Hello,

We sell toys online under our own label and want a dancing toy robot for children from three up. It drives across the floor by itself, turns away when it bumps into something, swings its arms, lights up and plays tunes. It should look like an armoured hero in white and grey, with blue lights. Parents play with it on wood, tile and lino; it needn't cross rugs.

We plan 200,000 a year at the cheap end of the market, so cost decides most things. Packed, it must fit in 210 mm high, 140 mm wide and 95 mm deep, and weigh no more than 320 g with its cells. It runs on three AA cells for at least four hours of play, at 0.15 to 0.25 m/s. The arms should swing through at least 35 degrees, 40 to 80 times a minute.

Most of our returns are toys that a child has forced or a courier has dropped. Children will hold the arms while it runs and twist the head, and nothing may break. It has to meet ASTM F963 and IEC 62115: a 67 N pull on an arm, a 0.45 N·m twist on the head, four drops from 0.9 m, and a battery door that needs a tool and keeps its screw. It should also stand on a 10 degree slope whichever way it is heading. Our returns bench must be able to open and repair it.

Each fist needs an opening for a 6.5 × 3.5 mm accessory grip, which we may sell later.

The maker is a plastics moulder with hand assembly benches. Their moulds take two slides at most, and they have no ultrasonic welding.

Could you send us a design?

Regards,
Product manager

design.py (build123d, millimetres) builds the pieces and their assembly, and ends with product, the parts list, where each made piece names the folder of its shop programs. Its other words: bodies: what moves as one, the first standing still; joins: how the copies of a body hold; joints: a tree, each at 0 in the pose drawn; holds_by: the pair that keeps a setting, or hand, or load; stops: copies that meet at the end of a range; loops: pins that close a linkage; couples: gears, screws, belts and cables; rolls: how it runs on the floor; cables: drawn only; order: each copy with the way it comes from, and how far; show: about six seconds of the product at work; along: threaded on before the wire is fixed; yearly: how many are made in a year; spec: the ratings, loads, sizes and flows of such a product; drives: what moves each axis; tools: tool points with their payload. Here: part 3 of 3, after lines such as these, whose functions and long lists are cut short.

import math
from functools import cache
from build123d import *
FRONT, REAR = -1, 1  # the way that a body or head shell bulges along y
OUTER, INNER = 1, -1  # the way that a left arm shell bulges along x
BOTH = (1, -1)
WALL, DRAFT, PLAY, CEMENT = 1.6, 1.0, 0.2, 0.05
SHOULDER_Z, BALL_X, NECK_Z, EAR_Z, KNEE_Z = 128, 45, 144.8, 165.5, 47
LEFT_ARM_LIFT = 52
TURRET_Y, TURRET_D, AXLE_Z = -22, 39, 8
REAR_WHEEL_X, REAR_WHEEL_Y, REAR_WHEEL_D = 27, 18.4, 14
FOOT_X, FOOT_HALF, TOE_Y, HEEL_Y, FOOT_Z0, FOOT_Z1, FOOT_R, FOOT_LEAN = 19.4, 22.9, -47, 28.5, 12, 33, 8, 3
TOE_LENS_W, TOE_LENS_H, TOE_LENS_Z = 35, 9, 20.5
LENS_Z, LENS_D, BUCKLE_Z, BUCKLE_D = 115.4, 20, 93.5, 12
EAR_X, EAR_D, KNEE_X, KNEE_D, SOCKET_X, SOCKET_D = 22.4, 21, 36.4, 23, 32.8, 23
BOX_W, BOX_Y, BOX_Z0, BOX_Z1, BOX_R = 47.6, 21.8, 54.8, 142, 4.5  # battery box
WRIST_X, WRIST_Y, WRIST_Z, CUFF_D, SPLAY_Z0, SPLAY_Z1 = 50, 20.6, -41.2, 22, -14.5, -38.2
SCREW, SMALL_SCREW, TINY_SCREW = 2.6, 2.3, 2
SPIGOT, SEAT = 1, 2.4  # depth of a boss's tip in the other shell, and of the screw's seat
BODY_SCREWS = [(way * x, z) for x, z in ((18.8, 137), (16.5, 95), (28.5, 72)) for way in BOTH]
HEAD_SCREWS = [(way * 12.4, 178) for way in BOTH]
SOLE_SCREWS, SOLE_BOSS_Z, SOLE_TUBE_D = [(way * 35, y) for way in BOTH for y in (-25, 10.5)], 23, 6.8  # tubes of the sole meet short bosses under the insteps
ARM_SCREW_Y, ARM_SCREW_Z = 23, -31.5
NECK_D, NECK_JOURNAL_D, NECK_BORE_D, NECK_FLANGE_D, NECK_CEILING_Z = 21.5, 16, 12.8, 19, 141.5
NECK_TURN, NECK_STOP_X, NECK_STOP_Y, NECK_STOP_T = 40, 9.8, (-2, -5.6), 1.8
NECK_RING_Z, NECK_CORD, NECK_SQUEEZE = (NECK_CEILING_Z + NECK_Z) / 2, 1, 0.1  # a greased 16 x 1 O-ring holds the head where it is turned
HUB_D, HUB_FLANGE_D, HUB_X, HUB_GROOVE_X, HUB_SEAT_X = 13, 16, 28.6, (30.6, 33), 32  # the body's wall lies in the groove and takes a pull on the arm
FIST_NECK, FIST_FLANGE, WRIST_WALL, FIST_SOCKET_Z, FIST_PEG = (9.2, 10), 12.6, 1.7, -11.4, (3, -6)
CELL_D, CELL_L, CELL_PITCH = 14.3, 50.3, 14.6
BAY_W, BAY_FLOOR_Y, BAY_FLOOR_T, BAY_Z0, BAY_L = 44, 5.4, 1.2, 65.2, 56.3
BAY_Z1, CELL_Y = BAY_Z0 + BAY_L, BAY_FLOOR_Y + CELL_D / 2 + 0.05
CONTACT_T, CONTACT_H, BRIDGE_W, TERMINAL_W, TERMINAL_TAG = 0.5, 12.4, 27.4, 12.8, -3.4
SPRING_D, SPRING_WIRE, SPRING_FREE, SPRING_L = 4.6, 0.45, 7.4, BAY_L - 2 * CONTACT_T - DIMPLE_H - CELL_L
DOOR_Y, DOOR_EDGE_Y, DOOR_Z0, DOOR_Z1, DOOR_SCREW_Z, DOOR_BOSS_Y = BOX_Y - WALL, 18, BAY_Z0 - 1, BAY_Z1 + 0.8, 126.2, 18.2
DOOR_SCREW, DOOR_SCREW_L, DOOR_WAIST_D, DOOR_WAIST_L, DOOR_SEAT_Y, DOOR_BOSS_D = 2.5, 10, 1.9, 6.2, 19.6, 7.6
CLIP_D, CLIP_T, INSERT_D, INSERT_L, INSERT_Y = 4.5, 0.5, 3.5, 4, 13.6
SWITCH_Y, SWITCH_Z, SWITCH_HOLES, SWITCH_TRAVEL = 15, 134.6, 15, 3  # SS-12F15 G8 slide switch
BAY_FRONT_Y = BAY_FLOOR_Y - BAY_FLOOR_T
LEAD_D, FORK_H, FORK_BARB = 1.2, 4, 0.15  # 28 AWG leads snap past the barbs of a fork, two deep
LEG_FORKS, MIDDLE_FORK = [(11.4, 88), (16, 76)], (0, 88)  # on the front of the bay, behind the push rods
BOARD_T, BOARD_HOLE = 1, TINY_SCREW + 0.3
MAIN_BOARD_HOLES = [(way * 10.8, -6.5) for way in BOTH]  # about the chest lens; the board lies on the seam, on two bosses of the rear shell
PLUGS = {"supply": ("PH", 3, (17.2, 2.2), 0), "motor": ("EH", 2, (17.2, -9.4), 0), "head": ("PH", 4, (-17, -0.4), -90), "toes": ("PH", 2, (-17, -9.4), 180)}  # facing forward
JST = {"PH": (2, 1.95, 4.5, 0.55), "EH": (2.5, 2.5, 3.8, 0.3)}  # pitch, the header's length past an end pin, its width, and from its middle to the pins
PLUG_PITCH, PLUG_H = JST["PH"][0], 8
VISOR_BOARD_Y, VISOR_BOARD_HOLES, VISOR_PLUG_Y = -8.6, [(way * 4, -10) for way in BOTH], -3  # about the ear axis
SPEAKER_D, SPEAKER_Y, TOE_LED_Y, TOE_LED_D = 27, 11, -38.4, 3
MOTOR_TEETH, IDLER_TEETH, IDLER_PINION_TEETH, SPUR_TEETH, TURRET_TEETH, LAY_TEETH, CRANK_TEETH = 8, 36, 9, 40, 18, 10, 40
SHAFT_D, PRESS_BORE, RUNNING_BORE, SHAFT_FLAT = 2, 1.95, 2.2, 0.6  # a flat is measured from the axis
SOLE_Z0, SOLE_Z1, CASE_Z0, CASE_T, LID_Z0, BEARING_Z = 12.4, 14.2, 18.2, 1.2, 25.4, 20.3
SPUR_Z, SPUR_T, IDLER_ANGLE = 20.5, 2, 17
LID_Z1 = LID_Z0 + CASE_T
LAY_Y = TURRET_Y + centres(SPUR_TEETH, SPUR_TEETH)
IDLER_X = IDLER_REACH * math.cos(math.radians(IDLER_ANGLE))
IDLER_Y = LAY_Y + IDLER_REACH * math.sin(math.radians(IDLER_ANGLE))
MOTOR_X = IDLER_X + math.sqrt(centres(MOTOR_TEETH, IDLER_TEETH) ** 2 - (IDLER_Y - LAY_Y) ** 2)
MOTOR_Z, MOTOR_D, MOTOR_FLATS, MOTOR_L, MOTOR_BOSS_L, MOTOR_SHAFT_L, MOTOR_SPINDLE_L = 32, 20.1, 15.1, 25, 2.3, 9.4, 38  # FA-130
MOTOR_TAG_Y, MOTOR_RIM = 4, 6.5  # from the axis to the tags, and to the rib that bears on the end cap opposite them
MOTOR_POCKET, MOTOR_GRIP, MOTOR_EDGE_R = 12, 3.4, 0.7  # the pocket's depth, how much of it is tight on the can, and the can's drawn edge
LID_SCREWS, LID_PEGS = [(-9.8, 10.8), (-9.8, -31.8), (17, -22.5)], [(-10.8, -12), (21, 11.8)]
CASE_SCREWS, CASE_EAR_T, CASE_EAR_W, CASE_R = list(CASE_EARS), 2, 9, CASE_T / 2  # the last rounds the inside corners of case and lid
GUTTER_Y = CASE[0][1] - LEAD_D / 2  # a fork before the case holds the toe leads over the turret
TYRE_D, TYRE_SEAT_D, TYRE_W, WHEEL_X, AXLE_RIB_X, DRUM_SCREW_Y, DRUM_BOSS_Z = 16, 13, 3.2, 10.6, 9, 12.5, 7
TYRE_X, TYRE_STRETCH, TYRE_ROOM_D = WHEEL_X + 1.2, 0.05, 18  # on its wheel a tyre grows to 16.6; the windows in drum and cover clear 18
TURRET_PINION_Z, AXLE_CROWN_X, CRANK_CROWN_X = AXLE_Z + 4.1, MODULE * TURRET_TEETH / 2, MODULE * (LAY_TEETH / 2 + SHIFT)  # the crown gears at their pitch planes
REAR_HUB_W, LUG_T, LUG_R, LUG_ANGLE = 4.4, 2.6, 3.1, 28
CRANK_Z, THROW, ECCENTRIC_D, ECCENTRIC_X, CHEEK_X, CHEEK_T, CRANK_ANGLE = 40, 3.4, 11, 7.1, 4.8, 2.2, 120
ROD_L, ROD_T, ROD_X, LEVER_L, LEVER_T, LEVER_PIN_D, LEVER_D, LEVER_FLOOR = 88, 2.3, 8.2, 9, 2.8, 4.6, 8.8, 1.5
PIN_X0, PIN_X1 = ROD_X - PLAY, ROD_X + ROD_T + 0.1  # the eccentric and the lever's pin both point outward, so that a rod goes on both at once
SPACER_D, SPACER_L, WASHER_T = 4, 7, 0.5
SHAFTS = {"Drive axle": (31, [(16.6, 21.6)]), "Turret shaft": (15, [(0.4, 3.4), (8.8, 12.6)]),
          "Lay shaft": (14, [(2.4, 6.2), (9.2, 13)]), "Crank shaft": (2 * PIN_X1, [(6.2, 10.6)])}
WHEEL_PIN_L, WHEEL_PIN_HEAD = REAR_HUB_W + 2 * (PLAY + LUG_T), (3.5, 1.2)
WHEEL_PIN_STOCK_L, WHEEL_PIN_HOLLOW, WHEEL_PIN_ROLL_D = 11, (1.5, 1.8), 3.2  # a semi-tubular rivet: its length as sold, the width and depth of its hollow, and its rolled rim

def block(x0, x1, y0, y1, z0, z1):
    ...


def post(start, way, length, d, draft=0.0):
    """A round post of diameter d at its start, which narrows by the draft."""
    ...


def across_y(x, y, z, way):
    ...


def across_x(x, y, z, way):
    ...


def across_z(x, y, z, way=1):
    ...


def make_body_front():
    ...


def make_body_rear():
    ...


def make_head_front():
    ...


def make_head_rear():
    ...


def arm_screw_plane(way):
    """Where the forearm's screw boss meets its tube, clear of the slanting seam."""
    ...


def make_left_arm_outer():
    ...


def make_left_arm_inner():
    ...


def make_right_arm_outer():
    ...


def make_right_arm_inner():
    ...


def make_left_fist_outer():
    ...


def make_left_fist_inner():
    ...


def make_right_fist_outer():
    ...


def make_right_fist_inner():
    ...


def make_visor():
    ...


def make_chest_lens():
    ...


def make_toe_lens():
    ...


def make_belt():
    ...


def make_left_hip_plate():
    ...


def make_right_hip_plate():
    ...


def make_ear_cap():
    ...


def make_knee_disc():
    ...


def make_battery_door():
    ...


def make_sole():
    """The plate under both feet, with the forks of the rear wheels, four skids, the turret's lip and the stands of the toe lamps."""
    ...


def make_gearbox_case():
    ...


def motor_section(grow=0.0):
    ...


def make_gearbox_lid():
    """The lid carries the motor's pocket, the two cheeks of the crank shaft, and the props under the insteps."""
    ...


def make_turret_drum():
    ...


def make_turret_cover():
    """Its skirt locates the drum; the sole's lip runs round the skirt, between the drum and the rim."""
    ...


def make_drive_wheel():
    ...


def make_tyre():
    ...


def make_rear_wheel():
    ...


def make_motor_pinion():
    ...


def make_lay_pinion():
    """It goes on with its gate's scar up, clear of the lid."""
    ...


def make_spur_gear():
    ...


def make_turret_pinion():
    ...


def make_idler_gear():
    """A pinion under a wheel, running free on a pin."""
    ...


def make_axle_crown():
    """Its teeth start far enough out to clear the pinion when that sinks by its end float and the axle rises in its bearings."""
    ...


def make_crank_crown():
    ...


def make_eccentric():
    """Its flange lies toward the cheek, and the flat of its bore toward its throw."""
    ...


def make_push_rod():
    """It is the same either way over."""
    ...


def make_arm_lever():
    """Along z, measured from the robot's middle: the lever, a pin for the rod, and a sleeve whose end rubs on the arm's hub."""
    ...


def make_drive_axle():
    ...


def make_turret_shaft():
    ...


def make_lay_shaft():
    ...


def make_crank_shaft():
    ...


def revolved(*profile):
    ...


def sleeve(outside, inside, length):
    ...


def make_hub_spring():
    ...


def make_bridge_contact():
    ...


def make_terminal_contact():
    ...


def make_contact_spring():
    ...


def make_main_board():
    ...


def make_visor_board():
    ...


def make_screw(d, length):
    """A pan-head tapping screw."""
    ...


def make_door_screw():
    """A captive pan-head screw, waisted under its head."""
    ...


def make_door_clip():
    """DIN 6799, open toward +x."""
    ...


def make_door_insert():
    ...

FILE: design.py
def make_wheel_pin():
    """A semi-tubular rivet as set: its hollow tail is rolled over outside the inner lug, to a stop that leaves the fork open."""
    r, head, high = SHAFT_D / 2, WHEEL_PIN_HEAD[0] / 2, WHEEL_PIN_HEAD[1]
    hollow, floor, roll, tail = WHEEL_PIN_HOLLOW[0] / 2, WHEEL_PIN_HOLLOW[1] - WHEEL_PIN_STOCK_L, WHEEL_PIN_ROLL_D / 2, -WHEEL_PIN_L
    with BuildPart() as part:
        with BuildSketch(Plane.XZ):
            with BuildLine():
                TangentArc((0, high), (head, 0), tangent=(1, 0))
                Polyline((head, 0), (r, 0), (r, tail))
                TangentArc((r, tail), (roll - (r - hollow), tail), tangent=(0, -1))
                Line((roll - (r - hollow), tail), (roll, tail))
                TangentArc((roll, tail), (hollow, tail), tangent=(0, -1))
                Polyline((hollow, tail), (hollow, floor), (0, floor), (0, high))
            make_face()
        revolve(axis=Axis.Z)
    return part.part


def make_washer():
    """ISO 7089 M2.5."""
    return sleeve(6, 2.7, WASHER_T)


def make_hub_spacer():
    return sleeve(SPACER_D, 2.7, SPACER_L)


def make_neck_ring():
    with BuildPart() as part:
        Torus((NECK_JOURNAL_D + NECK_CORD) / 2, NECK_CORD / 2)
    return part.part


def make_idler_pin():
    return revolved((0, 0), (0.8, 0), (1, 0.2), (1, 7.8), (0.8, 8), (0, 8))


def make_cell():
    r = CELL_D / 2
    return revolved((0, 0), (r - 0.4, 0), (r, 0.5), (r, CELL_L - 1.7), (r - 0.4, CELL_L - 1.2), (2.55, CELL_L - 1.2), (2.55, CELL_L), (0, CELL_L))


def make_motor():
    with BuildPart() as part:
        with BuildSketch():
            add(motor_section())
        extrude(amount=-MOTOR_L)
        fillet(part.faces().sort_by(Axis.Z)[-1].edges(), MOTOR_EDGE_R)
        add([post((0, 0, 0), (0, 0, 1), 1.6, 6), post((0, 0, -MOTOR_L), (0, 0, -1), MOTOR_BOSS_L, 10)])
        add([block(-MOTOR_RIM - 0.9, -MOTOR_RIM + 0.9, way * MOTOR_TAG_Y - 0.2, way * MOTOR_TAG_Y + 0.2, -MOTOR_L, -MOTOR_L - 3.4) for way in BOTH])
        Cylinder(SHAFT_D / 2 + 0.03, 2 * MOTOR_SPINDLE_L, mode=Mode.SUBTRACT)
    return part.part


def make_motor_shaft():
    tail = MOTOR_SHAFT_L - MOTOR_SPINDLE_L
    return revolved((0, tail), (1, tail), (1, MOTOR_SHAFT_L - 0.2), (0.8, MOTOR_SHAFT_L), (0, MOTOR_SHAFT_L))


def make_capacitor():
    """A ceramic disc whose leads reach the motor's tags."""
    with BuildPart() as part:
        Cylinder(2.2, 1.8)
        fillet(part.edges().filter_by(GeomType.CIRCLE), 0.6)
        Cylinder(0.25, 2 * MOTOR_TAG_Y - 0.4, rotation=(90, 0, 0))
    return part.part


def make_switch():
    with BuildPart() as part:
        Box(19.6, 5.8, 0.4, align=(Align.CENTER, Align.CENTER, Align.MAX))
        Box(10.8, 5.8, 5, align=(Align.CENTER, Align.CENTER, Align.MAX))
        with GridLocations(3, 0, 3, 1):
            Box(0.5, 1.4, 8, align=(Align.CENTER, Align.CENTER, Align.MAX))
        with GridLocations(SWITCH_HOLES, 0, 2, 1):
            Hole(1.1, 2)
        Box(3 + SWITCH_TRAVEL, 3.1, 3, align=(Align.CENTER, Align.CENTER, Align.MAX), mode=Mode.SUBTRACT)
    return part.part


def make_switch_knob():
    with BuildPart() as part:
        with Locations((0, 0, 8)):
            Box(3, 3, 10.95, align=(Align.CENTER, Align.CENTER, Align.MAX))
    return part.part


def make_speaker():
    r = SPEAKER_D / 2
    return revolved((0, -1.2), (r - 1.6, -0.3), (r - 1.6, 0), (r, 0), (r, -2), (r - 2, -2.2), (6.5, -3.4), (6.5, -5.4), (0, -5.4))


def make_toe_led():
    with BuildPart() as part:
        Cylinder(1.9, 1, align=(Align.CENTER, Align.CENTER, Align.MIN))
        Cylinder(TOE_LED_D / 2, 5.16, align=(Align.CENTER, Align.CENTER, Align.MIN))
        fillet(part.edges().sort_by(Axis.Z)[-1], 1.4)
        Box(3, 0.5, 4, align=(Align.CENTER, Align.CENTER, Align.MAX))
    return part.part


def make_plug(series, ways):
    """A JST header with its plug in it; the pins count along x."""
    pitch, end, width, _ = JST[series]
    length = (ways - 1) * pitch + 2 * end
    with BuildPart() as part:
        Box(length, width, 6, align=(Align.CENTER, Align.CENTER, Align.MIN))
        Box(length - 0.1, 3.4, PLUG_H, align=(Align.CENTER, Align.CENTER, Align.MIN))
    return part.part


def header_pin(name, number):
    """Where a pin of a plug stands on the main board."""
    series, ways, middle, angle = PLUGS[name]
    pitch, _, _, row = JST[series]
    pin = Vector(middle) + Vector((number - (ways + 1) / 2) * pitch, row).rotate(Axis.Z, angle)
    return round(pin.X, 2), round(pin.Y, 2)


# ---- Where the moving pieces stand ----


def meshed(angle, teeth, centre, other_teeth, other_centre):
    """The angle at which a gear meshes with one that stands at the given angle."""
    toward = math.degrees(math.atan2(other_centre[1] - centre[1], other_centre[0] - centre[0]))
    return toward + 180 + 180 / other_teeth + (toward - angle) * teeth / other_teeth


def linkage(way, crank_angle=CRANK_ANGLE):
    """The centres of an eccentric and of its lever's pin, on the left (1) or the right (-1)."""
    shoulder = Vector(0, 0, SHOULDER_Z)
    eccentric = Vector(0, LAY_Y, CRANK_Z) + Vector(0, way * THROW, 0).rotate(Axis.X, crank_angle)
    reach = eccentric - shoulder
    opening = math.degrees(math.acos((LEVER_L**2 + reach.length**2 - ROD_L**2) / (2 * LEVER_L * reach.length)))
    return eccentric, shoulder + (reach.normalized() * LEVER_L).rotate(Axis.X, -opening)


def swing(way):
    """How far the crank rocks a shoulder each way from where it is drawn; forward is positive."""
    lift = lambda angle: math.degrees(math.asin((linkage(way, angle)[1].Z - SHOULDER_Z) / LEVER_L))
    lifts = [lift(angle) - lift(CRANK_ANGLE) for angle in range(360)]
    return [math.floor(10 * min(lifts)) / 10, math.ceil(10 * max(lifts)) / 10]


def sideways(way, x, centre, toward):
    """A place on a side of the robot, with z outward and x toward a point."""
    return Location(Plane(centre + Vector(way * x, 0, 0), x_dir=toward - centre, z_dir=(way, 0, 0)))


LAY, IDLER, MOTOR = (0, LAY_Y), (IDLER_X, IDLER_Y), (MOTOR_X, LAY_Y)
IDLER_TURN = meshed(0, SPUR_TEETH, LAY, IDLER_PINION_TEETH, IDLER)
ECCENTRICS, LEVER_PINS = ({way: linkage(way)[k] for way in BOTH} for k in (0, 1))
LUG_X = REAR_WHEEL_X + REAR_HUB_W / 2 + PLAY + LUG_T
TAG_Z = MOTOR_Z + MOTOR_L + 2.5

if __name__ == "__main__":
    on = lambda plane: Location(plane)
    left, right = Location((0, 0, SHOULDER_Z), (-LEFT_ARM_LIFT, 0, 0)), Location((0, 0, SHOULDER_Z))
    left_wrist, right_wrist = left * Pos(WRIST_X, WRIST_Y, WRIST_Z), right * Pos(-WRIST_X, WRIST_Y, WRIST_Z)
    forearm_screw_x = arm_screw_plane(INNER).origin.X - SEAT
    turret, upside_down = Pos(0, TURRET_Y, 0), Rot(0, 180, 0)
    shoulder, crank = Vector(0, 0, SHOULDER_Z), Vector(0, LAY_Y, CRANK_Z)
    bay_ends = {1: Pos(0, BAY_FLOOR_Y, BAY_Z1) * upside_down, -1: Pos(0, BAY_FLOOR_Y, BAY_Z0)}
    springs = [bay_ends[end] * Pos(x, CELL_Y - BAY_FLOOR_Y, CONTACT_T) for end, x in ((-1, -CELL_PITCH), (1, 0), (-1, CELL_PITCH))]
    hubs = [on(across_x(way * HUB_SEAT_X, 0, SHOULDER_Z, -way)) for way in BOTH]
    screw, hub_screw, small_screw, long_screw, tiny_screw = (make_screw(*size) for size in ((SCREW, 8), (SCREW, 25), (SMALL_SCREW, 6), (SMALL_SCREW, 8), (TINY_SCREW, 5)))
    toe_lens, ear_cap, knee_disc, spur, washer = make_toe_lens(), make_ear_cap(), make_knee_disc(), make_spur_gear(), make_washer()
    plugs = {name: on(across_y(x, -BOARD_T, LENS_Z + z, FRONT)) * Rot(0, 0, angle) * make_plug(series, ways) for name, (series, ways, (x, z), angle) in PLUGS.items()}
    assembly = Compound(children=[
        Location() * make_body_front(),  # Body front-1
        Location() * make_body_rear(),  # Body rear-1
        Location() * make_chest_lens(),  # Chest lens-1
        *[Pos(x, 0, 0) * toe_lens for x in (0, -2 * FOOT_X)],  # Toe lens
        Location() * make_belt(),  # Belt-1
        Location() * make_left_hip_plate(),  # Left hip plate-1
        Location() * make_right_hip_plate(),  # Right hip plate-1

        *[on(across_x(way * (KNEE_X + 0.05), 0, KNEE_Z, way)) * knee_disc for way in BOTH],  # Knee disc
        *[on(across_y(x, SEAT, z, REAR)) * screw for x, z in BODY_SCREWS],  # Body screw
        Location() * make_head_front(),  # Head front-1
        Location() * make_head_rear(),  # Head rear-1
        Location() * make_visor(),  # Visor-1
        *[on(across_x(way * (EAR_X + 0.05), 0, EAR_Z, way)) * ear_cap for way in BOTH],  # Ear cap
        *[on(across_y(x, SEAT, z, REAR)) * screw for x, z in HEAD_SCREWS],  # Head screw
        Pos(0, 0, NECK_RING_Z) * make_neck_ring(),  # Neck ring-1
        left * make_left_arm_outer(),  # Left arm outer-1
        left * make_left_arm_inner(),  # Left arm inner-1
        left_wrist * make_left_fist_outer(),  # Left fist outer-1
        left_wrist * make_left_fist_inner(),  # Left fist inner-1
        right * make_right_arm_outer(),  # Right arm outer-1
        right * make_right_arm_inner(),  # Right arm inner-1
        right_wrist * make_right_fist_outer(),  # Right fist outer-1
        right_wrist * make_right_fist_inner(),  # Right fist inner-1
        *[arm * on(across_x(way * forearm_screw_x, ARM_SCREW_Y, ARM_SCREW_Z, -way)) * long_screw for arm, way in ((left, 1), (right, -1))],  # Forearm screw
        *[sideways(way, 0, shoulder, LEVER_PINS[way]) * make_arm_lever() for way in BOTH],  # Arm lever
        *[hub * make_hub_spacer() for hub in hubs],  # Hub spacer
        *[hub * Pos(0, 0, LEVER_FLOOR) * make_hub_spring() for hub in hubs],  # Hub spring
        *[hub * Pos(0, 0, SPACER_L) * washer for hub in hubs],  # Hub washer
        *[hub * Pos(0, 0, SPACER_L + WASHER_T) * hub_screw for hub in hubs],  # Hub screw
        *[sideways(way, ROD_X, ECCENTRICS[way], LEVER_PINS[way]) * make_push_rod() for way in BOTH],  # Push rod
        *[sideways(way, ECCENTRIC_X, crank, ECCENTRICS[way]) * make_eccentric() for way in BOTH],  # Eccentric
        sideways(1, -PIN_X1, crank, ECCENTRICS[1]) * make_crank_shaft(),  # Crank shaft-1
        on(Plane((-CRANK_CROWN_X, LAY_Y, CRANK_Z), (0, 0, -1), (1, 0, 0))) * make_crank_crown(),  # Crank crown-1
        Location() * make_sole(),  # Sole-1
        *[on(across_z(x, y, SOLE_BOSS_Z - 1.2, -1)) * small_screw for x, y in SOLE_SCREWS],  # Sole screw
        *[on(across_x(way * REAR_WHEEL_X, REAR_WHEEL_Y, REAR_WHEEL_D / 2, way)) * make_rear_wheel() for way in BOTH],  # Rear wheel
        *[on(across_x(way * LUG_X, REAR_WHEEL_Y, REAR_WHEEL_D / 2, way)) * make_wheel_pin() for way in BOTH],  # Wheel pin
        Location() * make_gearbox_case(),  # Gearbox case-1
        Location() * make_gearbox_lid(),  # Gearbox lid-1
        *[Pos(x, y, LID_Z1) * small_screw for x, y in LID_SCREWS],  # Lid screw
        *[Pos(x, y, CASE_Z0 + CASE_EAR_T) * small_screw for x, y in CASE_SCREWS],  # Case screw
        Location((*MOTOR, MOTOR_Z), (180, 0, 0)) * make_motor(),  # Motor-1
        Location((*MOTOR, MOTOR_Z), (180, 0, 0)) * make_motor_shaft(),  # Motor shaft-1
        Location((MOTOR_X - MOTOR_RIM, LAY_Y, TAG_Z), (0, 90, 0)) * make_capacitor(),  # Capacitor-1
        Location((*MOTOR, MOTOR_Z - MOTOR_SHAFT_L + 0.1), (0, 0, meshed(IDLER_TURN, IDLER_TEETH, IDLER, MOTOR_TEETH, MOTOR))) * make_motor_pinion(),  # Motor pinion-1
        Pos(*IDLER, CASE_Z0 + CASE_T - 0.3) * make_idler_pin(),  # Idler pin-1
        Location((*IDLER, BEARING_Z + 0.1), (0, 0, IDLER_TURN)) * make_idler_gear(),  # Idler gear-1
        Pos(*LAY, CASE_Z0 + 0.1) * make_lay_shaft(),  # Lay shaft-1
        Pos(*LAY, SPUR_Z) * spur,  # Spur gear-1
        Location((*LAY, LID_Z1 + 0.8), (0, 0, 180 + 180 / LAY_TEETH)) * make_lay_pinion(),  # Lay pinion-1
        turret * Location((0, 0, SPUR_Z), (0, 0, meshed(0, SPUR_TEETH, LAY, SPUR_TEETH, (0, TURRET_Y)))) * spur,  # Spur gear-2
        turret * Pos(0, 0, TURRET_PINION_Z - 0.1) * make_turret_shaft(),  # Turret shaft-1
        turret * Location((0, 0, TURRET_PINION_Z), (0, 0, 180 / TURRET_TEETH)) * make_turret_pinion(),  # Turret pinion-1
        turret * make_turret_drum(),  # Turret drum-1
        turret * make_turret_cover(),  # Turret cover-1
        *[turret * on(across_z(0, way * DRUM_SCREW_Y, DRUM_BOSS_Z - SEAT, -1)) * long_screw for way in BOTH],  # Turret screw
        turret * on(across_x(-SHAFTS["Drive axle"][0] / 2, 0, AXLE_Z, 1)) * make_drive_axle(),  # Drive axle-1
        turret * on(Plane((AXLE_CROWN_X, 0, AXLE_Z), (0, 0, 1), (-1, 0, 0))) * make_axle_crown(),  # Axle crown-1
        *[turret * on(across_x(way * WHEEL_X, 0, AXLE_Z, way)) * make_drive_wheel() for way in BOTH],  # Drive wheel
        *[turret * on(across_x(way * TYRE_X, 0, AXLE_Z, way)) * make_tyre() for way in BOTH],  # Tyre
        *[bay_ends[end] * Pos(-CELL_PITCH, 0, 0) * make_terminal_contact() for end in BOTH],  # Terminal contact
        *[bay_ends[end] * Pos(CELL_PITCH / 2, 0, 0) * make_bridge_contact() for end in BOTH],  # Bridge contact
        *[place * make_contact_spring() for place in springs],  # Contact spring
        *[place * Pos(0, 0, SPRING_L) * make_cell() for place in springs],  # Cell
        Location() * make_battery_door(),  # Battery door-1
        on(across_y(0, DOOR_SEAT_Y, DOOR_SCREW_Z, REAR)) * make_door_screw(),  # Door screw-1
        on(across_y(0, DOOR_BOSS_Y - 0.1, DOOR_SCREW_Z, FRONT)) * make_door_clip(),  # Door clip-1
        on(across_y(0, INSERT_Y, DOOR_SCREW_Z, REAR)) * make_door_insert(),  # Door insert-1
        on(across_y(0, SWITCH_Y, SWITCH_Z, REAR)) * make_switch(),  # Switch-1
        on(across_y(SWITCH_TRAVEL / 2, SWITCH_Y, SWITCH_Z, REAR)) * make_switch_knob(),  # Switch knob-1
        *[on(across_y(way * SWITCH_HOLES / 2, SWITCH_Y - 0.4, SWITCH_Z, FRONT)) * tiny_screw for way in BOTH],  # Switch screw
        on(across_y(0, 0, LENS_Z, FRONT)) * make_main_board(),  # Main board-1
        plugs["supply"],  # Supply plug-1
        plugs["motor"],  # Motor plug-1
        plugs["head"],  # Head plug-1
        plugs["toes"],  # Toes plug-1
        on(across_y(0, VISOR_BOARD_Y, EAR_Z, FRONT)) * make_visor_board(),  # Visor board-1
        on(across_y(0, VISOR_BOARD_Y, EAR_Z + VISOR_PLUG_Y, REAR)) * make_plug("PH", 2),  # Visor plug-1
        *[on(across_y(x, -BOARD_T, LENS_Z + z, FRONT)) * tiny_screw for x, z in MAIN_BOARD_HOLES],  # Board screw
        *[on(across_y(x, VISOR_BOARD_Y, EAR_Z + z, REAR)) * tiny_screw for x, z in VISOR_BOARD_HOLES],  # Board screw
        on(across_y(0, SPEAKER_Y, EAR_Z, REAR)) * make_speaker(),  # Speaker-1
        *[on(across_y(way * FOOT_X, TOE_LED_Y + 1, TOE_LENS_Z, FRONT)) * make_toe_led() for way in BOTH],  # Toe LED
    ])


def made(material, finish, *names, **more):
    return {name: {"folder": name.lower().replace(" ", "_"), "material": material, "finish": finish, **more} for name in names}


def bought(what, *names, **more):
    return {name: {"bought": what, **more} for name in names}


def copies(name, count):
    return [f"{name}-{k + 1}" for k in range(count)]


def hinge(name, on, moves, at, axis, **more):
    return {"name": name, "type": "hinge", "on": on, "moves": moves, "at": list(at), "axis": list(axis), **more}


def put(names, way=None, travel=0, **more):
    return {"put": names if isinstance(names, list) else [names], **({"from": list(way), "travel": travel} if way else {}), **more}


def wire(colour, *points):
    """A 28 AWG lead; points above the neck ride on the head."""
    return {"d": LEAD_D, "finish": f"{colour} plastic", "through": [["head" if p[2] > NECK_Z else "frame", list(p[:3]), *map(list, p[3:])] for p in points]}


def fist_socket(way):
    place = Vector(way * WRIST_X, WRIST_Y, WRIST_Z + FIST_SOCKET_Z).rotate(Axis.X, -LEFT_ARM_LIFT * (way > 0))
    return list(place + Vector(0, 0, SHOULDER_Z))


def plug_pin(name, way):
    """Where the red (1) or black (-1) lead of a pair leaves its plug."""
    plug, red, black = PAIRS[name]
    x, z = header_pin(plug, red if way > 0 else black)
    return (x, -BOARD_T - PLUG_H, LENS_Z + z, AHEAD)


def behind_board(name, way, z):
    """A lead's way from its plug round the main board's edge, and inward behind the board, which holds it down."""
    pin = plug_pin(name, way)
    side, y = math.copysign(1, pin[0]), 2.1 + 0.7 * way
    edge = side * (24.6 + 0.7 * way)
    return [pin, (side * 21, -12.6 - 0.7 * way, (pin[2] + z) / 2), (edge, -8, z), (edge, -1, z), (side * 21.4, y, z, (-side, 0, 0)), (side * 8, y, z)]


def down_leg(name, way):
    """A lead's way from its plug under the main board's edge, and down through both forks of one side."""
    pin = plug_pin(name, way)
    side, y = math.copysign(1, pin[0]), FORK_Y - LEAD_D * (way > 0)
    loop = [(pin[0], -12, 103.4), (side * (16.2 - 0.7 * way), -8.6, 100.6), (side * (14.8 - 0.8 * way), -1.4, 100.9), (side * 11.8, y - 0.9, 98.6), (side * 11.4, y - 0.1, 94)]
    return [pin, *loop, *((side * x, y, z + end, DOWN) for x, z in LEG_FORKS for end in (1.6, -1.6))]


def up_neck(x, way):
    """A lead's way up between the arm levers, and through the neck."""
    return [(x, 2.3 + 0.7 * way, 121), (x, 2 + 0.7 * way, 130), (x + 0.8, 0.7 * way, 141)]


LEFT, RIGHT, BACK, AHEAD, UP, DOWN = (1, 0, 0), (-1, 0, 0), (0, 1, 0), (0, -1, 0), (0, 0, 1), (0, 0, -1)
SIDES = (("left", 1, 1), ("right", -1, 2))  # name, way, number of its copies
POLES = (("red", 1), ("black", -1))
PAIRS = {"supply": ("supply", 1, 3), "motor": ("motor", 1, 2), "speaker": ("head", 1, 2), "visor": ("head", 3, 4), "toes": ("toes", 1, 2)}  # the plug of each pair of leads, and the pins of red and black
MAIN_PLUGS = [f"{name.capitalize()} plug-1" for name in PLUGS]
TAG_X, TAG_Y, FORK_Y = CELL_PITCH - TERMINAL_TAG, BAY_FRONT_Y - CONTACT_T - LEAD_D / 2, BAY_FRONT_Y - LEAD_D / 2
MOTOR_NAME, SWITCH_NAME = "DC motor 130 size 4.5 V 1 W, knurled shaft", "slide switch SS-12F15 G8 0.5 A"


def arm_steps(side, way, k):
    name, outward, inward = side.capitalize(), (way, 0, 0), (-way, 0, 0)
    return [{"group": f"{side} fist", "steps": [put(f"{name} fist inner-1"), put(f"{name} fist outer-1", outward, 12)]},
            {"group": f"{side} arm", "steps": [put(f"{name} arm inner-1"), put(f"@{side} fist", outward, 25), put(f"{name} arm outer-1", outward, 25), put(f"Forearm screw-{k}", inward, 25),
                                               put(f"Arm lever-{k}", inward, 12), put(f"Hub spacer-{k}", inward, 35), put(f"Hub spring-{k}", inward, 35), put(f"Hub washer-{k}", inward, 35), put(f"Hub screw-{k}", inward, 52)]}]


product = {
    "name": "Dancing toy robot",
    "yearly": 200000,
    "pieces": {
        **made("ABS", "#f4f1e6 plastic", "Body front", "Body rear", "Battery door", "Head front", "Head rear", "Left arm outer", "Left arm inner", "Right arm outer", "Right arm inner"),
        **made("ABS", "#6b6966 plastic", "Belt", "Left hip plate", "Right hip plate", "Knee disc", "Ear cap", "Left fist outer", "Left fist inner", "Right fist outer", "Right fist inner"),
        **made("PS", "#17679f plastic", "Visor", "Chest lens"),  # clear blue, so that the lamps shine through; the finish names only the tint
        **made("PS", "#1a2f9a plastic", "Toe lens"),  # clear dark blue, likewise
        **made("ABS", "black plastic", "Sole", "Turret drum"),
        **made("acetal (POM)", "black plastic", "Gearbox case", "Gearbox lid"),  # the steel shafts run straight in them
        **made("PA6", "black plastic", "Turret cover"),  # bears on the axle, and runs in the case
        **made("PP", "black plastic", "Drive wheel", "Rear wheel"),
        **made("rubber NR", "black rubber", "Tyre"),
        **made("acetal (POM)", "white plastic", "Motor pinion", "Idler gear", "Spur gear", "Lay pinion", "Turret pinion", "Axle crown", "Crank crown", "Eccentric", "Arm lever"),
        **made("PA6", "white plastic", "Push rod"),
        **made("cold-heading steel C10C", "nickel", *SHAFTS),
        **made("steel DC01", "nickel", "Bridge contact", "Terminal contact", set=True),  # stiff plates; the coil springs press the cells
        **made("spring steel", "nickel", "Contact spring", "Hub spring"),
        **made("FR4", "green plastic", "Main board", "Visor board"),
        **bought("TAPPING 2.6x8", "Body screw", "Head screw"),
        **bought("TAPPING 2.6x25", "Hub screw"),
        **bought("TAPPING 2.3x8", "Forearm screw", "Turret screw"),
        **bought("TAPPING 2.3x6", "Sole screw", "Lid screw", "Case screw"),
        **bought("captive pan-head screw M2.5x10 with waisted shank", "Door screw", finish="zinc steel", material="steel", grams=0.5,
                 threads=[{"male": True, "d": DOOR_SCREW, "pitch": 0.45, "from": [0, 0, -DOOR_WAIST_L], "to": [0, 0, -DOOR_SCREW_L]}]),
        **bought("DIN6799 1.9", "Door clip"),
        **bought("INSERT M2.5x4", "Door insert"),
        **bought(f"semi-tubular rivet {SHAFT_D} x {WHEEL_PIN_STOCK_L}, round head", "Wheel pin", finish="zinc steel", material="steel", grams=0.3, set=True),
        **bought("TAPPING 2x5", "Board screw", "Switch screw"),
        **bought("plain spacer for M2.5, 2.7 x 4 x 7", "Hub spacer", finish="brass", material="brass", grams=0.4),
        **bought("ORING 16x1", "Neck ring"),
        **bought("ISO7089 M2.5", "Hub washer"),
        **bought("ISO2338 2x8", "Idler pin"),
        **bought("CELL AA", "Cell"),
        **bought("LED 3", "Toe LED"),
        **bought(MOTOR_NAME, "Motor", finish="zinc steel", material="steel", grams=17),
        **bought(MOTOR_NAME, "Motor shaft", finish="steel", material="steel", grams=0.8),
        **bought("ceramic disc capacitor 100 nF 50 V", "Capacitor", finish="#c8842a plastic", material="ceramic", grams=0.1),
        **bought(SWITCH_NAME, "Switch", finish="zinc steel", material="steel", grams=1),
        **bought(SWITCH_NAME, "Switch knob", finish="black plastic", material="PA6", grams=0.1),
        **bought("speaker 27 mm 8 ohm 0.5 W", "Speaker", finish="zinc steel", material="steel", grams=5),
        **bought("JST PH 2-way header with keyed plug 2 A", "Toes plug", "Visor plug", finish="white plastic", material="PA6", grams=0.2),
        **bought("JST PH 3-way header with keyed plug 2 A", "Supply plug", finish="white plastic", material="PA6", grams=0.3),
        **bought("JST PH 4-way header with keyed plug 2 A", "Head plug", finish="white plastic", material="PA6", grams=0.4),
        **bought("JST EH 2-way header with keyed plug 3 A", "Motor plug", finish="white plastic", material="PA6", grams=0.3),
    },
    "bodies": {
        "frame": ["Body front-1", "Body rear-1", "Sole-1"],
        "head": ["Head front-1", "Head rear-1", "Visor-1", *copies("Ear cap", 2), *copies("Head screw", 2), "Visor board-1", "Visor plug-1", "Neck ring-1", "Board screw-3", "Board screw-4", "Speaker-1"],
        "turret": ["Turret drum-1", "Turret cover-1", *copies("Turret screw", 2)],
        "axle": ["Drive axle-1", "Axle crown-1", *copies("Drive wheel", 2), *copies("Tyre", 2)],
        "turret shaft": ["Turret shaft-1", "Turret pinion-1", "Spur gear-2"],
        "lay shaft": ["Lay shaft-1", "Spur gear-1", "Lay pinion-1"],
        "idler": ["Idler gear-1"],
        "rotor": ["Motor shaft-1", "Motor pinion-1"],
        "crank": ["Crank shaft-1", "Crank crown-1", *copies("Eccentric", 2)],
        "knob": ["Switch knob-1"],
        **{f"{side} rod": [f"Push rod-{k}"] for side, _, k in SIDES},
        **{f"{side} lever": [f"Arm lever-{k}"] for side, _, k in SIDES},
        **{f"{side} arm": [*(f"{side.capitalize()} {part} {half}-1" for part in ("arm", "fist") for half in ("outer", "inner")), f"Forearm screw-{k}", *(f"Hub {part}-{k}" for part in ("screw", "washer", "spacer", "spring"))] for side, _, k in SIDES},
        **{f"{side} rear wheel": [f"Rear wheel-{k}"] for side, _, k in SIDES},
    },
    "joins": [
        *([piece, "Body front-1", "glue"] for piece in ("Chest lens-1", *copies("Toe lens", 2), "Belt-1", "Left hip plate-1", "Right hip plate-1")),
        ["Visor-1", "Head front-1", "glue"], ["Speaker-1", "Head rear-1", "glue"],
        *([f"Toe LED-{k}", "Sole-1", "glue"] for k in (1, 2)),
        *([f"{side} fist inner-1", f"{side} fist outer-1", "glue"] for side in ("Left", "Right")),
        ["Motor-1", "Gearbox lid-1", "press"],  # a push fit: the can's flats take the torque, and a rib of each shell keeps it in
        ["Capacitor-1", "Motor-1", "solder"], ["Motor pinion-1", "Motor shaft-1", "press"],
        ["Spur gear-1", "Lay shaft-1", "press"], ["Lay pinion-1", "Lay shaft-1", "press"], ["Spur gear-2", "Turret shaft-1", "press"], ["Turret pinion-1", "Turret shaft-1", "press"],
        *([piece, "Crank shaft-1", "press"] for piece in ("Crank crown-1", *copies("Eccentric", 2))),
        *([piece, "Drive axle-1", "press"] for piece in ("Axle crown-1", *copies("Drive wheel", 2))),
        *([f"Tyre-{k}", f"Drive wheel-{k}", "press"] for k in (1, 2)),
        *([pin, "Sole-1", "stake"] for pin in copies("Wheel pin", 2)),
        ["Door insert-1", "Body rear-1", "press"], ["Door clip-1", "Door screw-1", "snap"],
        *([plate, "Body rear-1", "stake"] for plate in copies("Terminal contact", 2) + copies("Bridge contact", 2)),
        ["Contact spring-1", "Terminal contact-2", "solder"], ["Contact spring-2", "Bridge contact-1", "solder"], ["Contact spring-3", "Bridge contact-2", "solder"],
        *([plug, "Main board-1", "solder"] for plug in MAIN_PLUGS), ["Visor plug-1", "Visor board-1", "solder"],
    ],
    "joints": [
        hinge("crank", "frame", "crank", (0, LAY_Y, CRANK_Z), RIGHT),
        hinge("lay shaft", "frame", "lay shaft", (*LAY, SPUR_Z), UP),
        hinge("idler", "frame", "idler", (*IDLER, SPUR_Z), UP),
        hinge("rotor", "frame", "rotor", (*MOTOR, MOTOR_Z), UP),
        hinge("turret shaft", "frame", "turret shaft", (0, TURRET_Y, SPUR_Z), UP),
        # A differential: the shaft turns the axle while the floor holds the turret's heading, and carries the turret round when the wheels are blocked.
        hinge("swivel", "turret shaft", "turret", (0, TURRET_Y, CASE_Z0), UP),
        hinge("axle", "turret", "axle", (0, TURRET_Y, AXLE_Z), LEFT),
        *(hinge(f"{side} rear wheel", "frame", f"{side} rear wheel", (way * REAR_WHEEL_X, REAR_WHEEL_Y, REAR_WHEEL_D / 2), LEFT) for side, way, _ in SIDES),
        *(hinge(f"{side} rod", "crank", f"{side} rod", ECCENTRICS[way] + Vector(way * (ROD_X + ROD_T / 2), 0, 0), LEFT) for side, way, _ in SIDES),
        *(hinge(f"{side} shoulder", "frame", f"{side} lever", (way * HUB_SEAT_X, 0, SHOULDER_Z), RIGHT, range=swing(way)) for side, way, _ in SIDES),
        *(hinge(f"{side} slip hub", f"{side} lever", f"{side} arm", (way * HUB_SEAT_X, 0, SHOULDER_Z), RIGHT, holds_by=[f"Hub spring-{k}", f"Arm lever-{k}"]) for side, way, k in SIDES),
        hinge("neck", "frame", "head", (0, 0, NECK_Z), UP, range=[-NECK_TURN, NECK_TURN], holds_by=["Neck ring-1", "Body rear-1"]),
        {"name": "switch", "type": "slide", "on": "frame", "moves": "knob", "at": [0, SWITCH_Y, SWITCH_Z], "axis": LEFT, "range": [-SWITCH_TRAVEL, 0], "holds_by": ["Switch-1", "Switch knob-1"]},
    ],
    "stops": [*({"joint": "neck", "at": way * NECK_TURN, "between": ["Head front-1", "Body front-1"]} for way in BOTH),
              *({"joint": "switch", "at": end, "between": ["Switch knob-1", "Switch-1"]} for end in (-SWITCH_TRAVEL, 0))],
    "loops": [{"between": [f"{side} rod", f"{side} lever"], "at": list(LEVER_PINS[way] + Vector(way * (ROD_X + ROD_T / 2), 0, 0)), "axis": LEFT} for side, way, _ in SIDES],
    "couples": [
        {"follows": "lay shaft", "drive": "crank", "ratio": CRANK_TEETH / LAY_TEETH, "between": ["Lay pinion-1", "Crank crown-1"]},
        {"follows": "idler", "drive": "lay shaft", "ratio": -SPUR_TEETH / IDLER_PINION_TEETH, "between": ["Idler gear-1", "Spur gear-1"]},
        {"follows": "rotor", "drive": "idler", "ratio": -IDLER_TEETH / MOTOR_TEETH, "between": ["Motor pinion-1", "Idler gear-1"]},
        {"follows": "turret shaft", "drive": "lay shaft", "ratio": -1, "between": ["Spur gear-2", "Spur gear-1"]},
        {"follows": "axle", "drive": "swivel", "ratio": 1, "between": ["Axle crown-1", "Turret pinion-1"]},
    ],
    # Behind the diode the motor has 4.15 V, and gives 0.32 mN m at 4,800 rpm and 1.38 at stall; each gear stage passes 0.85 of it.
    # It turns the crank at 60 rpm, and the turret shaft and the axle at 240 rpm, which is 0.2 m/s over the floor.
    # The shafts run in greased moulded holes, at 0.3 MPa and 0.03 m/s.
    "drives": [{"joint": "crank", "by": ["Motor-1", "Motor shaft-1"], "rated": 0.016, "peak": 0.068, "speed": 360}],
    "tools": [{"on": f"{side.capitalize()} fist outer-1", "at": fist_socket(way), "payload_kg": 0} for side, way, _ in SIDES],  # the fists are empty
    "rolls": {"along": AHEAD, "wheels": [["axle", "Tyre-1", "Tyre-2"], ["left rear wheel", "Rear wheel-1"], ["right rear wheel", "Rear wheel-2"]], "driven_by": "axle"},
    # One rail: three AA cells, 4.5 V, 0.3 A running and 0.45 A stalled. The slide switch in the red lead stops everything.
    # Main board J1 (PH 3-way, the middle one empty) takes the supply through a diode against reversed cells and a 0.75 A self-resetting fuse; J2 (EH 2-way) the motor, straight from the rail, down the left leg;
    # J3 (PH 4-way) the speaker, from Q1, and the visor board, from U1, both through the neck; J4 (PH 2-way) the toe LEDs, from U1, down the right leg. There is no brake, encoder or sensor.
    # Leads are soldered beforehand at the terminals, switch, motor, speaker and toe LEDs. All are laid and plugged in the open rear shell; none goes to the front shell.
    "cables": [
        wire("red", (TAG_X, TAG_Y, BAY_Z1 - 1.6, RIGHT), (12, FORK_Y, 119.6), (5.6, FORK_Y, 119.8), (2.8, FORK_Y, 124), (3, FORK_Y, 131), (3, SWITCH_Y - 8, SWITCH_Z, BACK)),
        wire("red", *behind_board("supply", 1, 115.6), (2.6, 3, 117), (1, 3, 121), (0.8, 3.4, 131), (0, SWITCH_Y - 8, SWITCH_Z, BACK)),
        wire("black", *behind_board("supply", -1, 114), (2, 2.6, 111), (0, FORK_Y - 0.4, 104), *((MIDDLE_FORK[0], FORK_Y, MIDDLE_FORK[1] + end, DOWN) for end in (1.6, -1.6)), (-3, FORK_Y, 74), (-10, FORK_Y, 68.4), (-TAG_X, TAG_Y, BAY_Z0 + 2.5, RIGHT)),
        *(wire(colour, *down_leg("motor", way), (16, 0.8 - 2.4 * way, 67), (MOTOR_X - MOTOR_RIM, LAY_Y - way * MOTOR_TAG_Y, TAG_Z + 0.9, DOWN)) for colour, way in POLES),
        *(wire(colour, *down_leg("toes", way), (-16 - way, 1.2 - 0.7 * way, 68), (-FOOT_X - way, -4, 48), (-FOOT_X - way, -14, 30), (-FOOT_X - way, -28.9, 27.2), (-FOOT_X - way, -31.7, 23.4), (-FOOT_X - way, TOE_LED_Y + 5, TOE_LENS_Z, AHEAD)) for colour, way in POLES),
        *(wire(colour, (-FOOT_X - way, TOE_LED_Y + 5, TOE_LENS_Z, UP), (-16.6, -34.8, 23 + 0.7 * way), (-12, -36, 22 + 0.7 * way), *((x, GUTTER_Y, CASE_Z0 + CASE_T + LEAD_D * (1 + way / 2), LEFT) for x in (-2, 2)),
               (12, -36, 22 + 0.7 * way), (16.6, -34.8, 23 + 0.7 * way), (FOOT_X + way, TOE_LED_Y + 5, TOE_LENS_Z, DOWN)) for colour, way in POLES),
        *(wire(colour, *behind_board("speaker", way, 115.4), *up_neck(-2.8, way), (-2 + 0.8 * way, 1.2 * way, 150), (-4.2 - way, 1.5, 158), (-4.2 - way, SPEAKER_Y - 5.4, EAR_Z - 2, BACK)) for colour, way in POLES),
        *(wire(colour, *behind_board("visor", way, 113.2), (-2.6, 2.3 + 0.7 * way, 115.4), *up_neck(-1, way), (0.8 + 0.4 * way, 0.7 * way, 149), (0.4 + way, 1.6, 154), (way, 3.2, 159), (way * PLUG_PITCH / 2, VISOR_BOARD_Y + PLUG_H, EAR_Z + VISOR_PLUG_Y, AHEAD)) for colour, way in POLES),
    ],
    "order": [
        *({"group": f"wheel {k}", "steps": [put(f"Drive wheel-{k}"), put(f"Tyre-{k}", (way, 0, 0), 8)]} for _, way, k in SIDES),
        {"group": "axle", "steps": [put("Drive axle-1"), put("Axle crown-1", LEFT, 18), put("@wheel 1", LEFT, 10), put("@wheel 2", RIGHT, 10)]},
        {"group": "turret shaft", "steps": [put("Turret shaft-1"), put("Turret pinion-1", DOWN, 8)]},
        {"group": "turret top", "steps": [put("Turret cover-1"), put("@turret shaft", DOWN, 25)]},
        {"group": "drum", "steps": [put("Turret drum-1"), put("@axle", UP, 22)]},
        {"group": "lay shaft", "steps": [put("Lay shaft-1"), put("Spur gear-1", DOWN, 12)]},
        {"group": "gearbox", "steps": [put("Gearbox case-1"), put("@turret top", DOWN, 14), put("Spur gear-2", UP, 12), put("@lay shaft", UP, 12), put("Idler pin-1", UP, 12), put("Idler gear-1", UP, 14),
                                       put("Gearbox lid-1", UP, 12), put(copies("Lid screw", 3), UP, 26), put("Lay pinion-1", UP, 20), put("Crank crown-1", UP, 20), put("Crank shaft-1", RIGHT, 26),
                                       put("Eccentric-1", LEFT, 30), put("Eccentric-2", RIGHT, 30)]},
        *arm_steps(*SIDES[0]), *arm_steps(*SIDES[1]),
        {"group": "motor", "steps": [put(["Motor-1", "Motor shaft-1"]), put("Motor pinion-1", DOWN, 8), put("Capacitor-1", UP, 8)]},
        {"group": "drive", "steps": [put("Sole-1"), put(copies("Rear wheel", 2), DOWN, 16), put("Wheel pin-1", LEFT, 24), put("Wheel pin-2", RIGHT, 24), put("@gearbox", UP, 22), put(copies("Case screw", 3), UP, 34),
                                     put("@drum", DOWN, 18), put(copies("Turret screw", 2), DOWN, 16), put("@motor", UP, 26), put(copies("Toe LED", 2), UP, 12)]},
        {"group": "head rear", "steps": [put("Head rear-1"), put("Speaker-1", AHEAD, 20)]},
        {"group": "visor board", "steps": [put("Visor board-1"), put("Visor plug-1", BACK, 6)]},
        {"group": "head", "steps": [put("Head front-1"), put("Visor-1", BACK, 30), put("@visor board", BACK, 16), put(["Board screw-3", "Board screw-4"], BACK, 20), put(copies("Ear cap", 2), BACK, 16),
                                    put("@head rear", BACK, 18), put(copies("Head screw", 2), BACK, 32), put("Neck ring-1", DOWN, 8)]},
        {"group": "main board", "steps": [put("Main board-1"), put(MAIN_PLUGS, AHEAD, 6)]},
        {"group": "front", "steps": [put("Body front-1"), put("Chest lens-1", BACK, 32), *(put(lens, path=[[0, 7, 0], [0, 0, -20]]) for lens in copies("Toe lens", 2)), put(["Belt-1", "Left hip plate-1", "Right hip plate-1"], AHEAD, 50)]},
        {"group": "door", "steps": [put("Battery door-1"), put("Door screw-1", BACK, 12), put("Door clip-1", RIGHT, 6)]},
        {"group": "minus terminal", "steps": [put("Terminal contact-2"), put("Contact spring-1", UP, 6)]},
        {"group": "upper bridge", "steps": [put("Bridge contact-1"), put("Contact spring-2", DOWN, 6)]},
        {"group": "lower bridge", "steps": [put("Bridge contact-2"), put("Contact spring-3", UP, 6)]},
        put("Body rear-1"), put("Door insert-1", BACK, 12), put("Terminal contact-1", BACK, 32), put("@minus terminal", BACK, 32), put("@upper bridge", BACK, 32), put("@lower bridge", BACK, 32),
        # The rear shell now lies on its back in a nest, which also cradles the head and the shoulders. The drive is screwed fast before anything is hung on it.
        put(["Switch-1", "Switch knob-1"], AHEAD, 28), put(copies("Switch screw", 2), AHEAD, 26),
        put("@drive", AHEAD, 60), put(["Sole screw-2", "Sole screw-4"], DOWN, 22), put("@head", AHEAD, 30),
        # The leads are pressed into the forks, the board is screwed down over them, and its four plugs go in from above.
        put("@main board", AHEAD, 20), put(["Board screw-1", "Board screw-2"], AHEAD, 20),
        *(step for side, way, k in SIDES for step in (put(f"@{side} arm", AHEAD, 60), put(f"Push rod-{k}", path=[[way * (PIN_X1 - ROD_X + 0.1), 0, 0], [0, -55, 15]]))),
        put(copies("Knee disc", 2), AHEAD, 70), put("@front", AHEAD, 75),
        put(copies("Body screw", len(BODY_SCREWS)), BACK, 40), put(["Sole screw-1", "Sole screw-3"], DOWN, 22),
        *(put(cell, BACK, 28) for cell in copies("Cell", 3)),
        # The door is hooked in and shut with its screw drawn back on the waist; then the screw is driven.
        put("@door", turn={"at": [0, BOX_Y, DOOR_Z0], "axis": RIGHT, "angle": 8}, path=[[0, 0.5, 3.4], [0, 16, 0]]),
    ],
    "show": [
        {"light": True, "seconds": 0.3},
        {"move": {"crank": 360, "swivel": 1440}, "seconds": 1.6, "steady": True},
        {"move": {"crank": 450}, "seconds": 0.8, "steady": True},
        {"move": {"crank": 720, "swivel": 2520, "neck": 35}, "seconds": 1.2, "steady": True},
        {"move": {"crank": 1080, "swivel": 3960, "neck": -35}, "seconds": 1.6, "steady": True},
        {"move": {"crank": 1260, "swivel": 4680, "neck": 0}, "seconds": 0.8, "steady": True},
    ],
    "spec": {"size": [120, 80, 190], "volts": 4.5, "watts": 1.4, "run_hours": 4,
             "grams": 255,  # an estimate, 185 g and three alkaline cells
             "loads": [{"on": "Right arm inner-1", "newtons": 67, "way": RIGHT, "at": [-BALL_X, 0, SHOULDER_Z]}, {"joint": "neck", "newton_metres": 0.45}]},  # ASTM F963 pull and twist
}
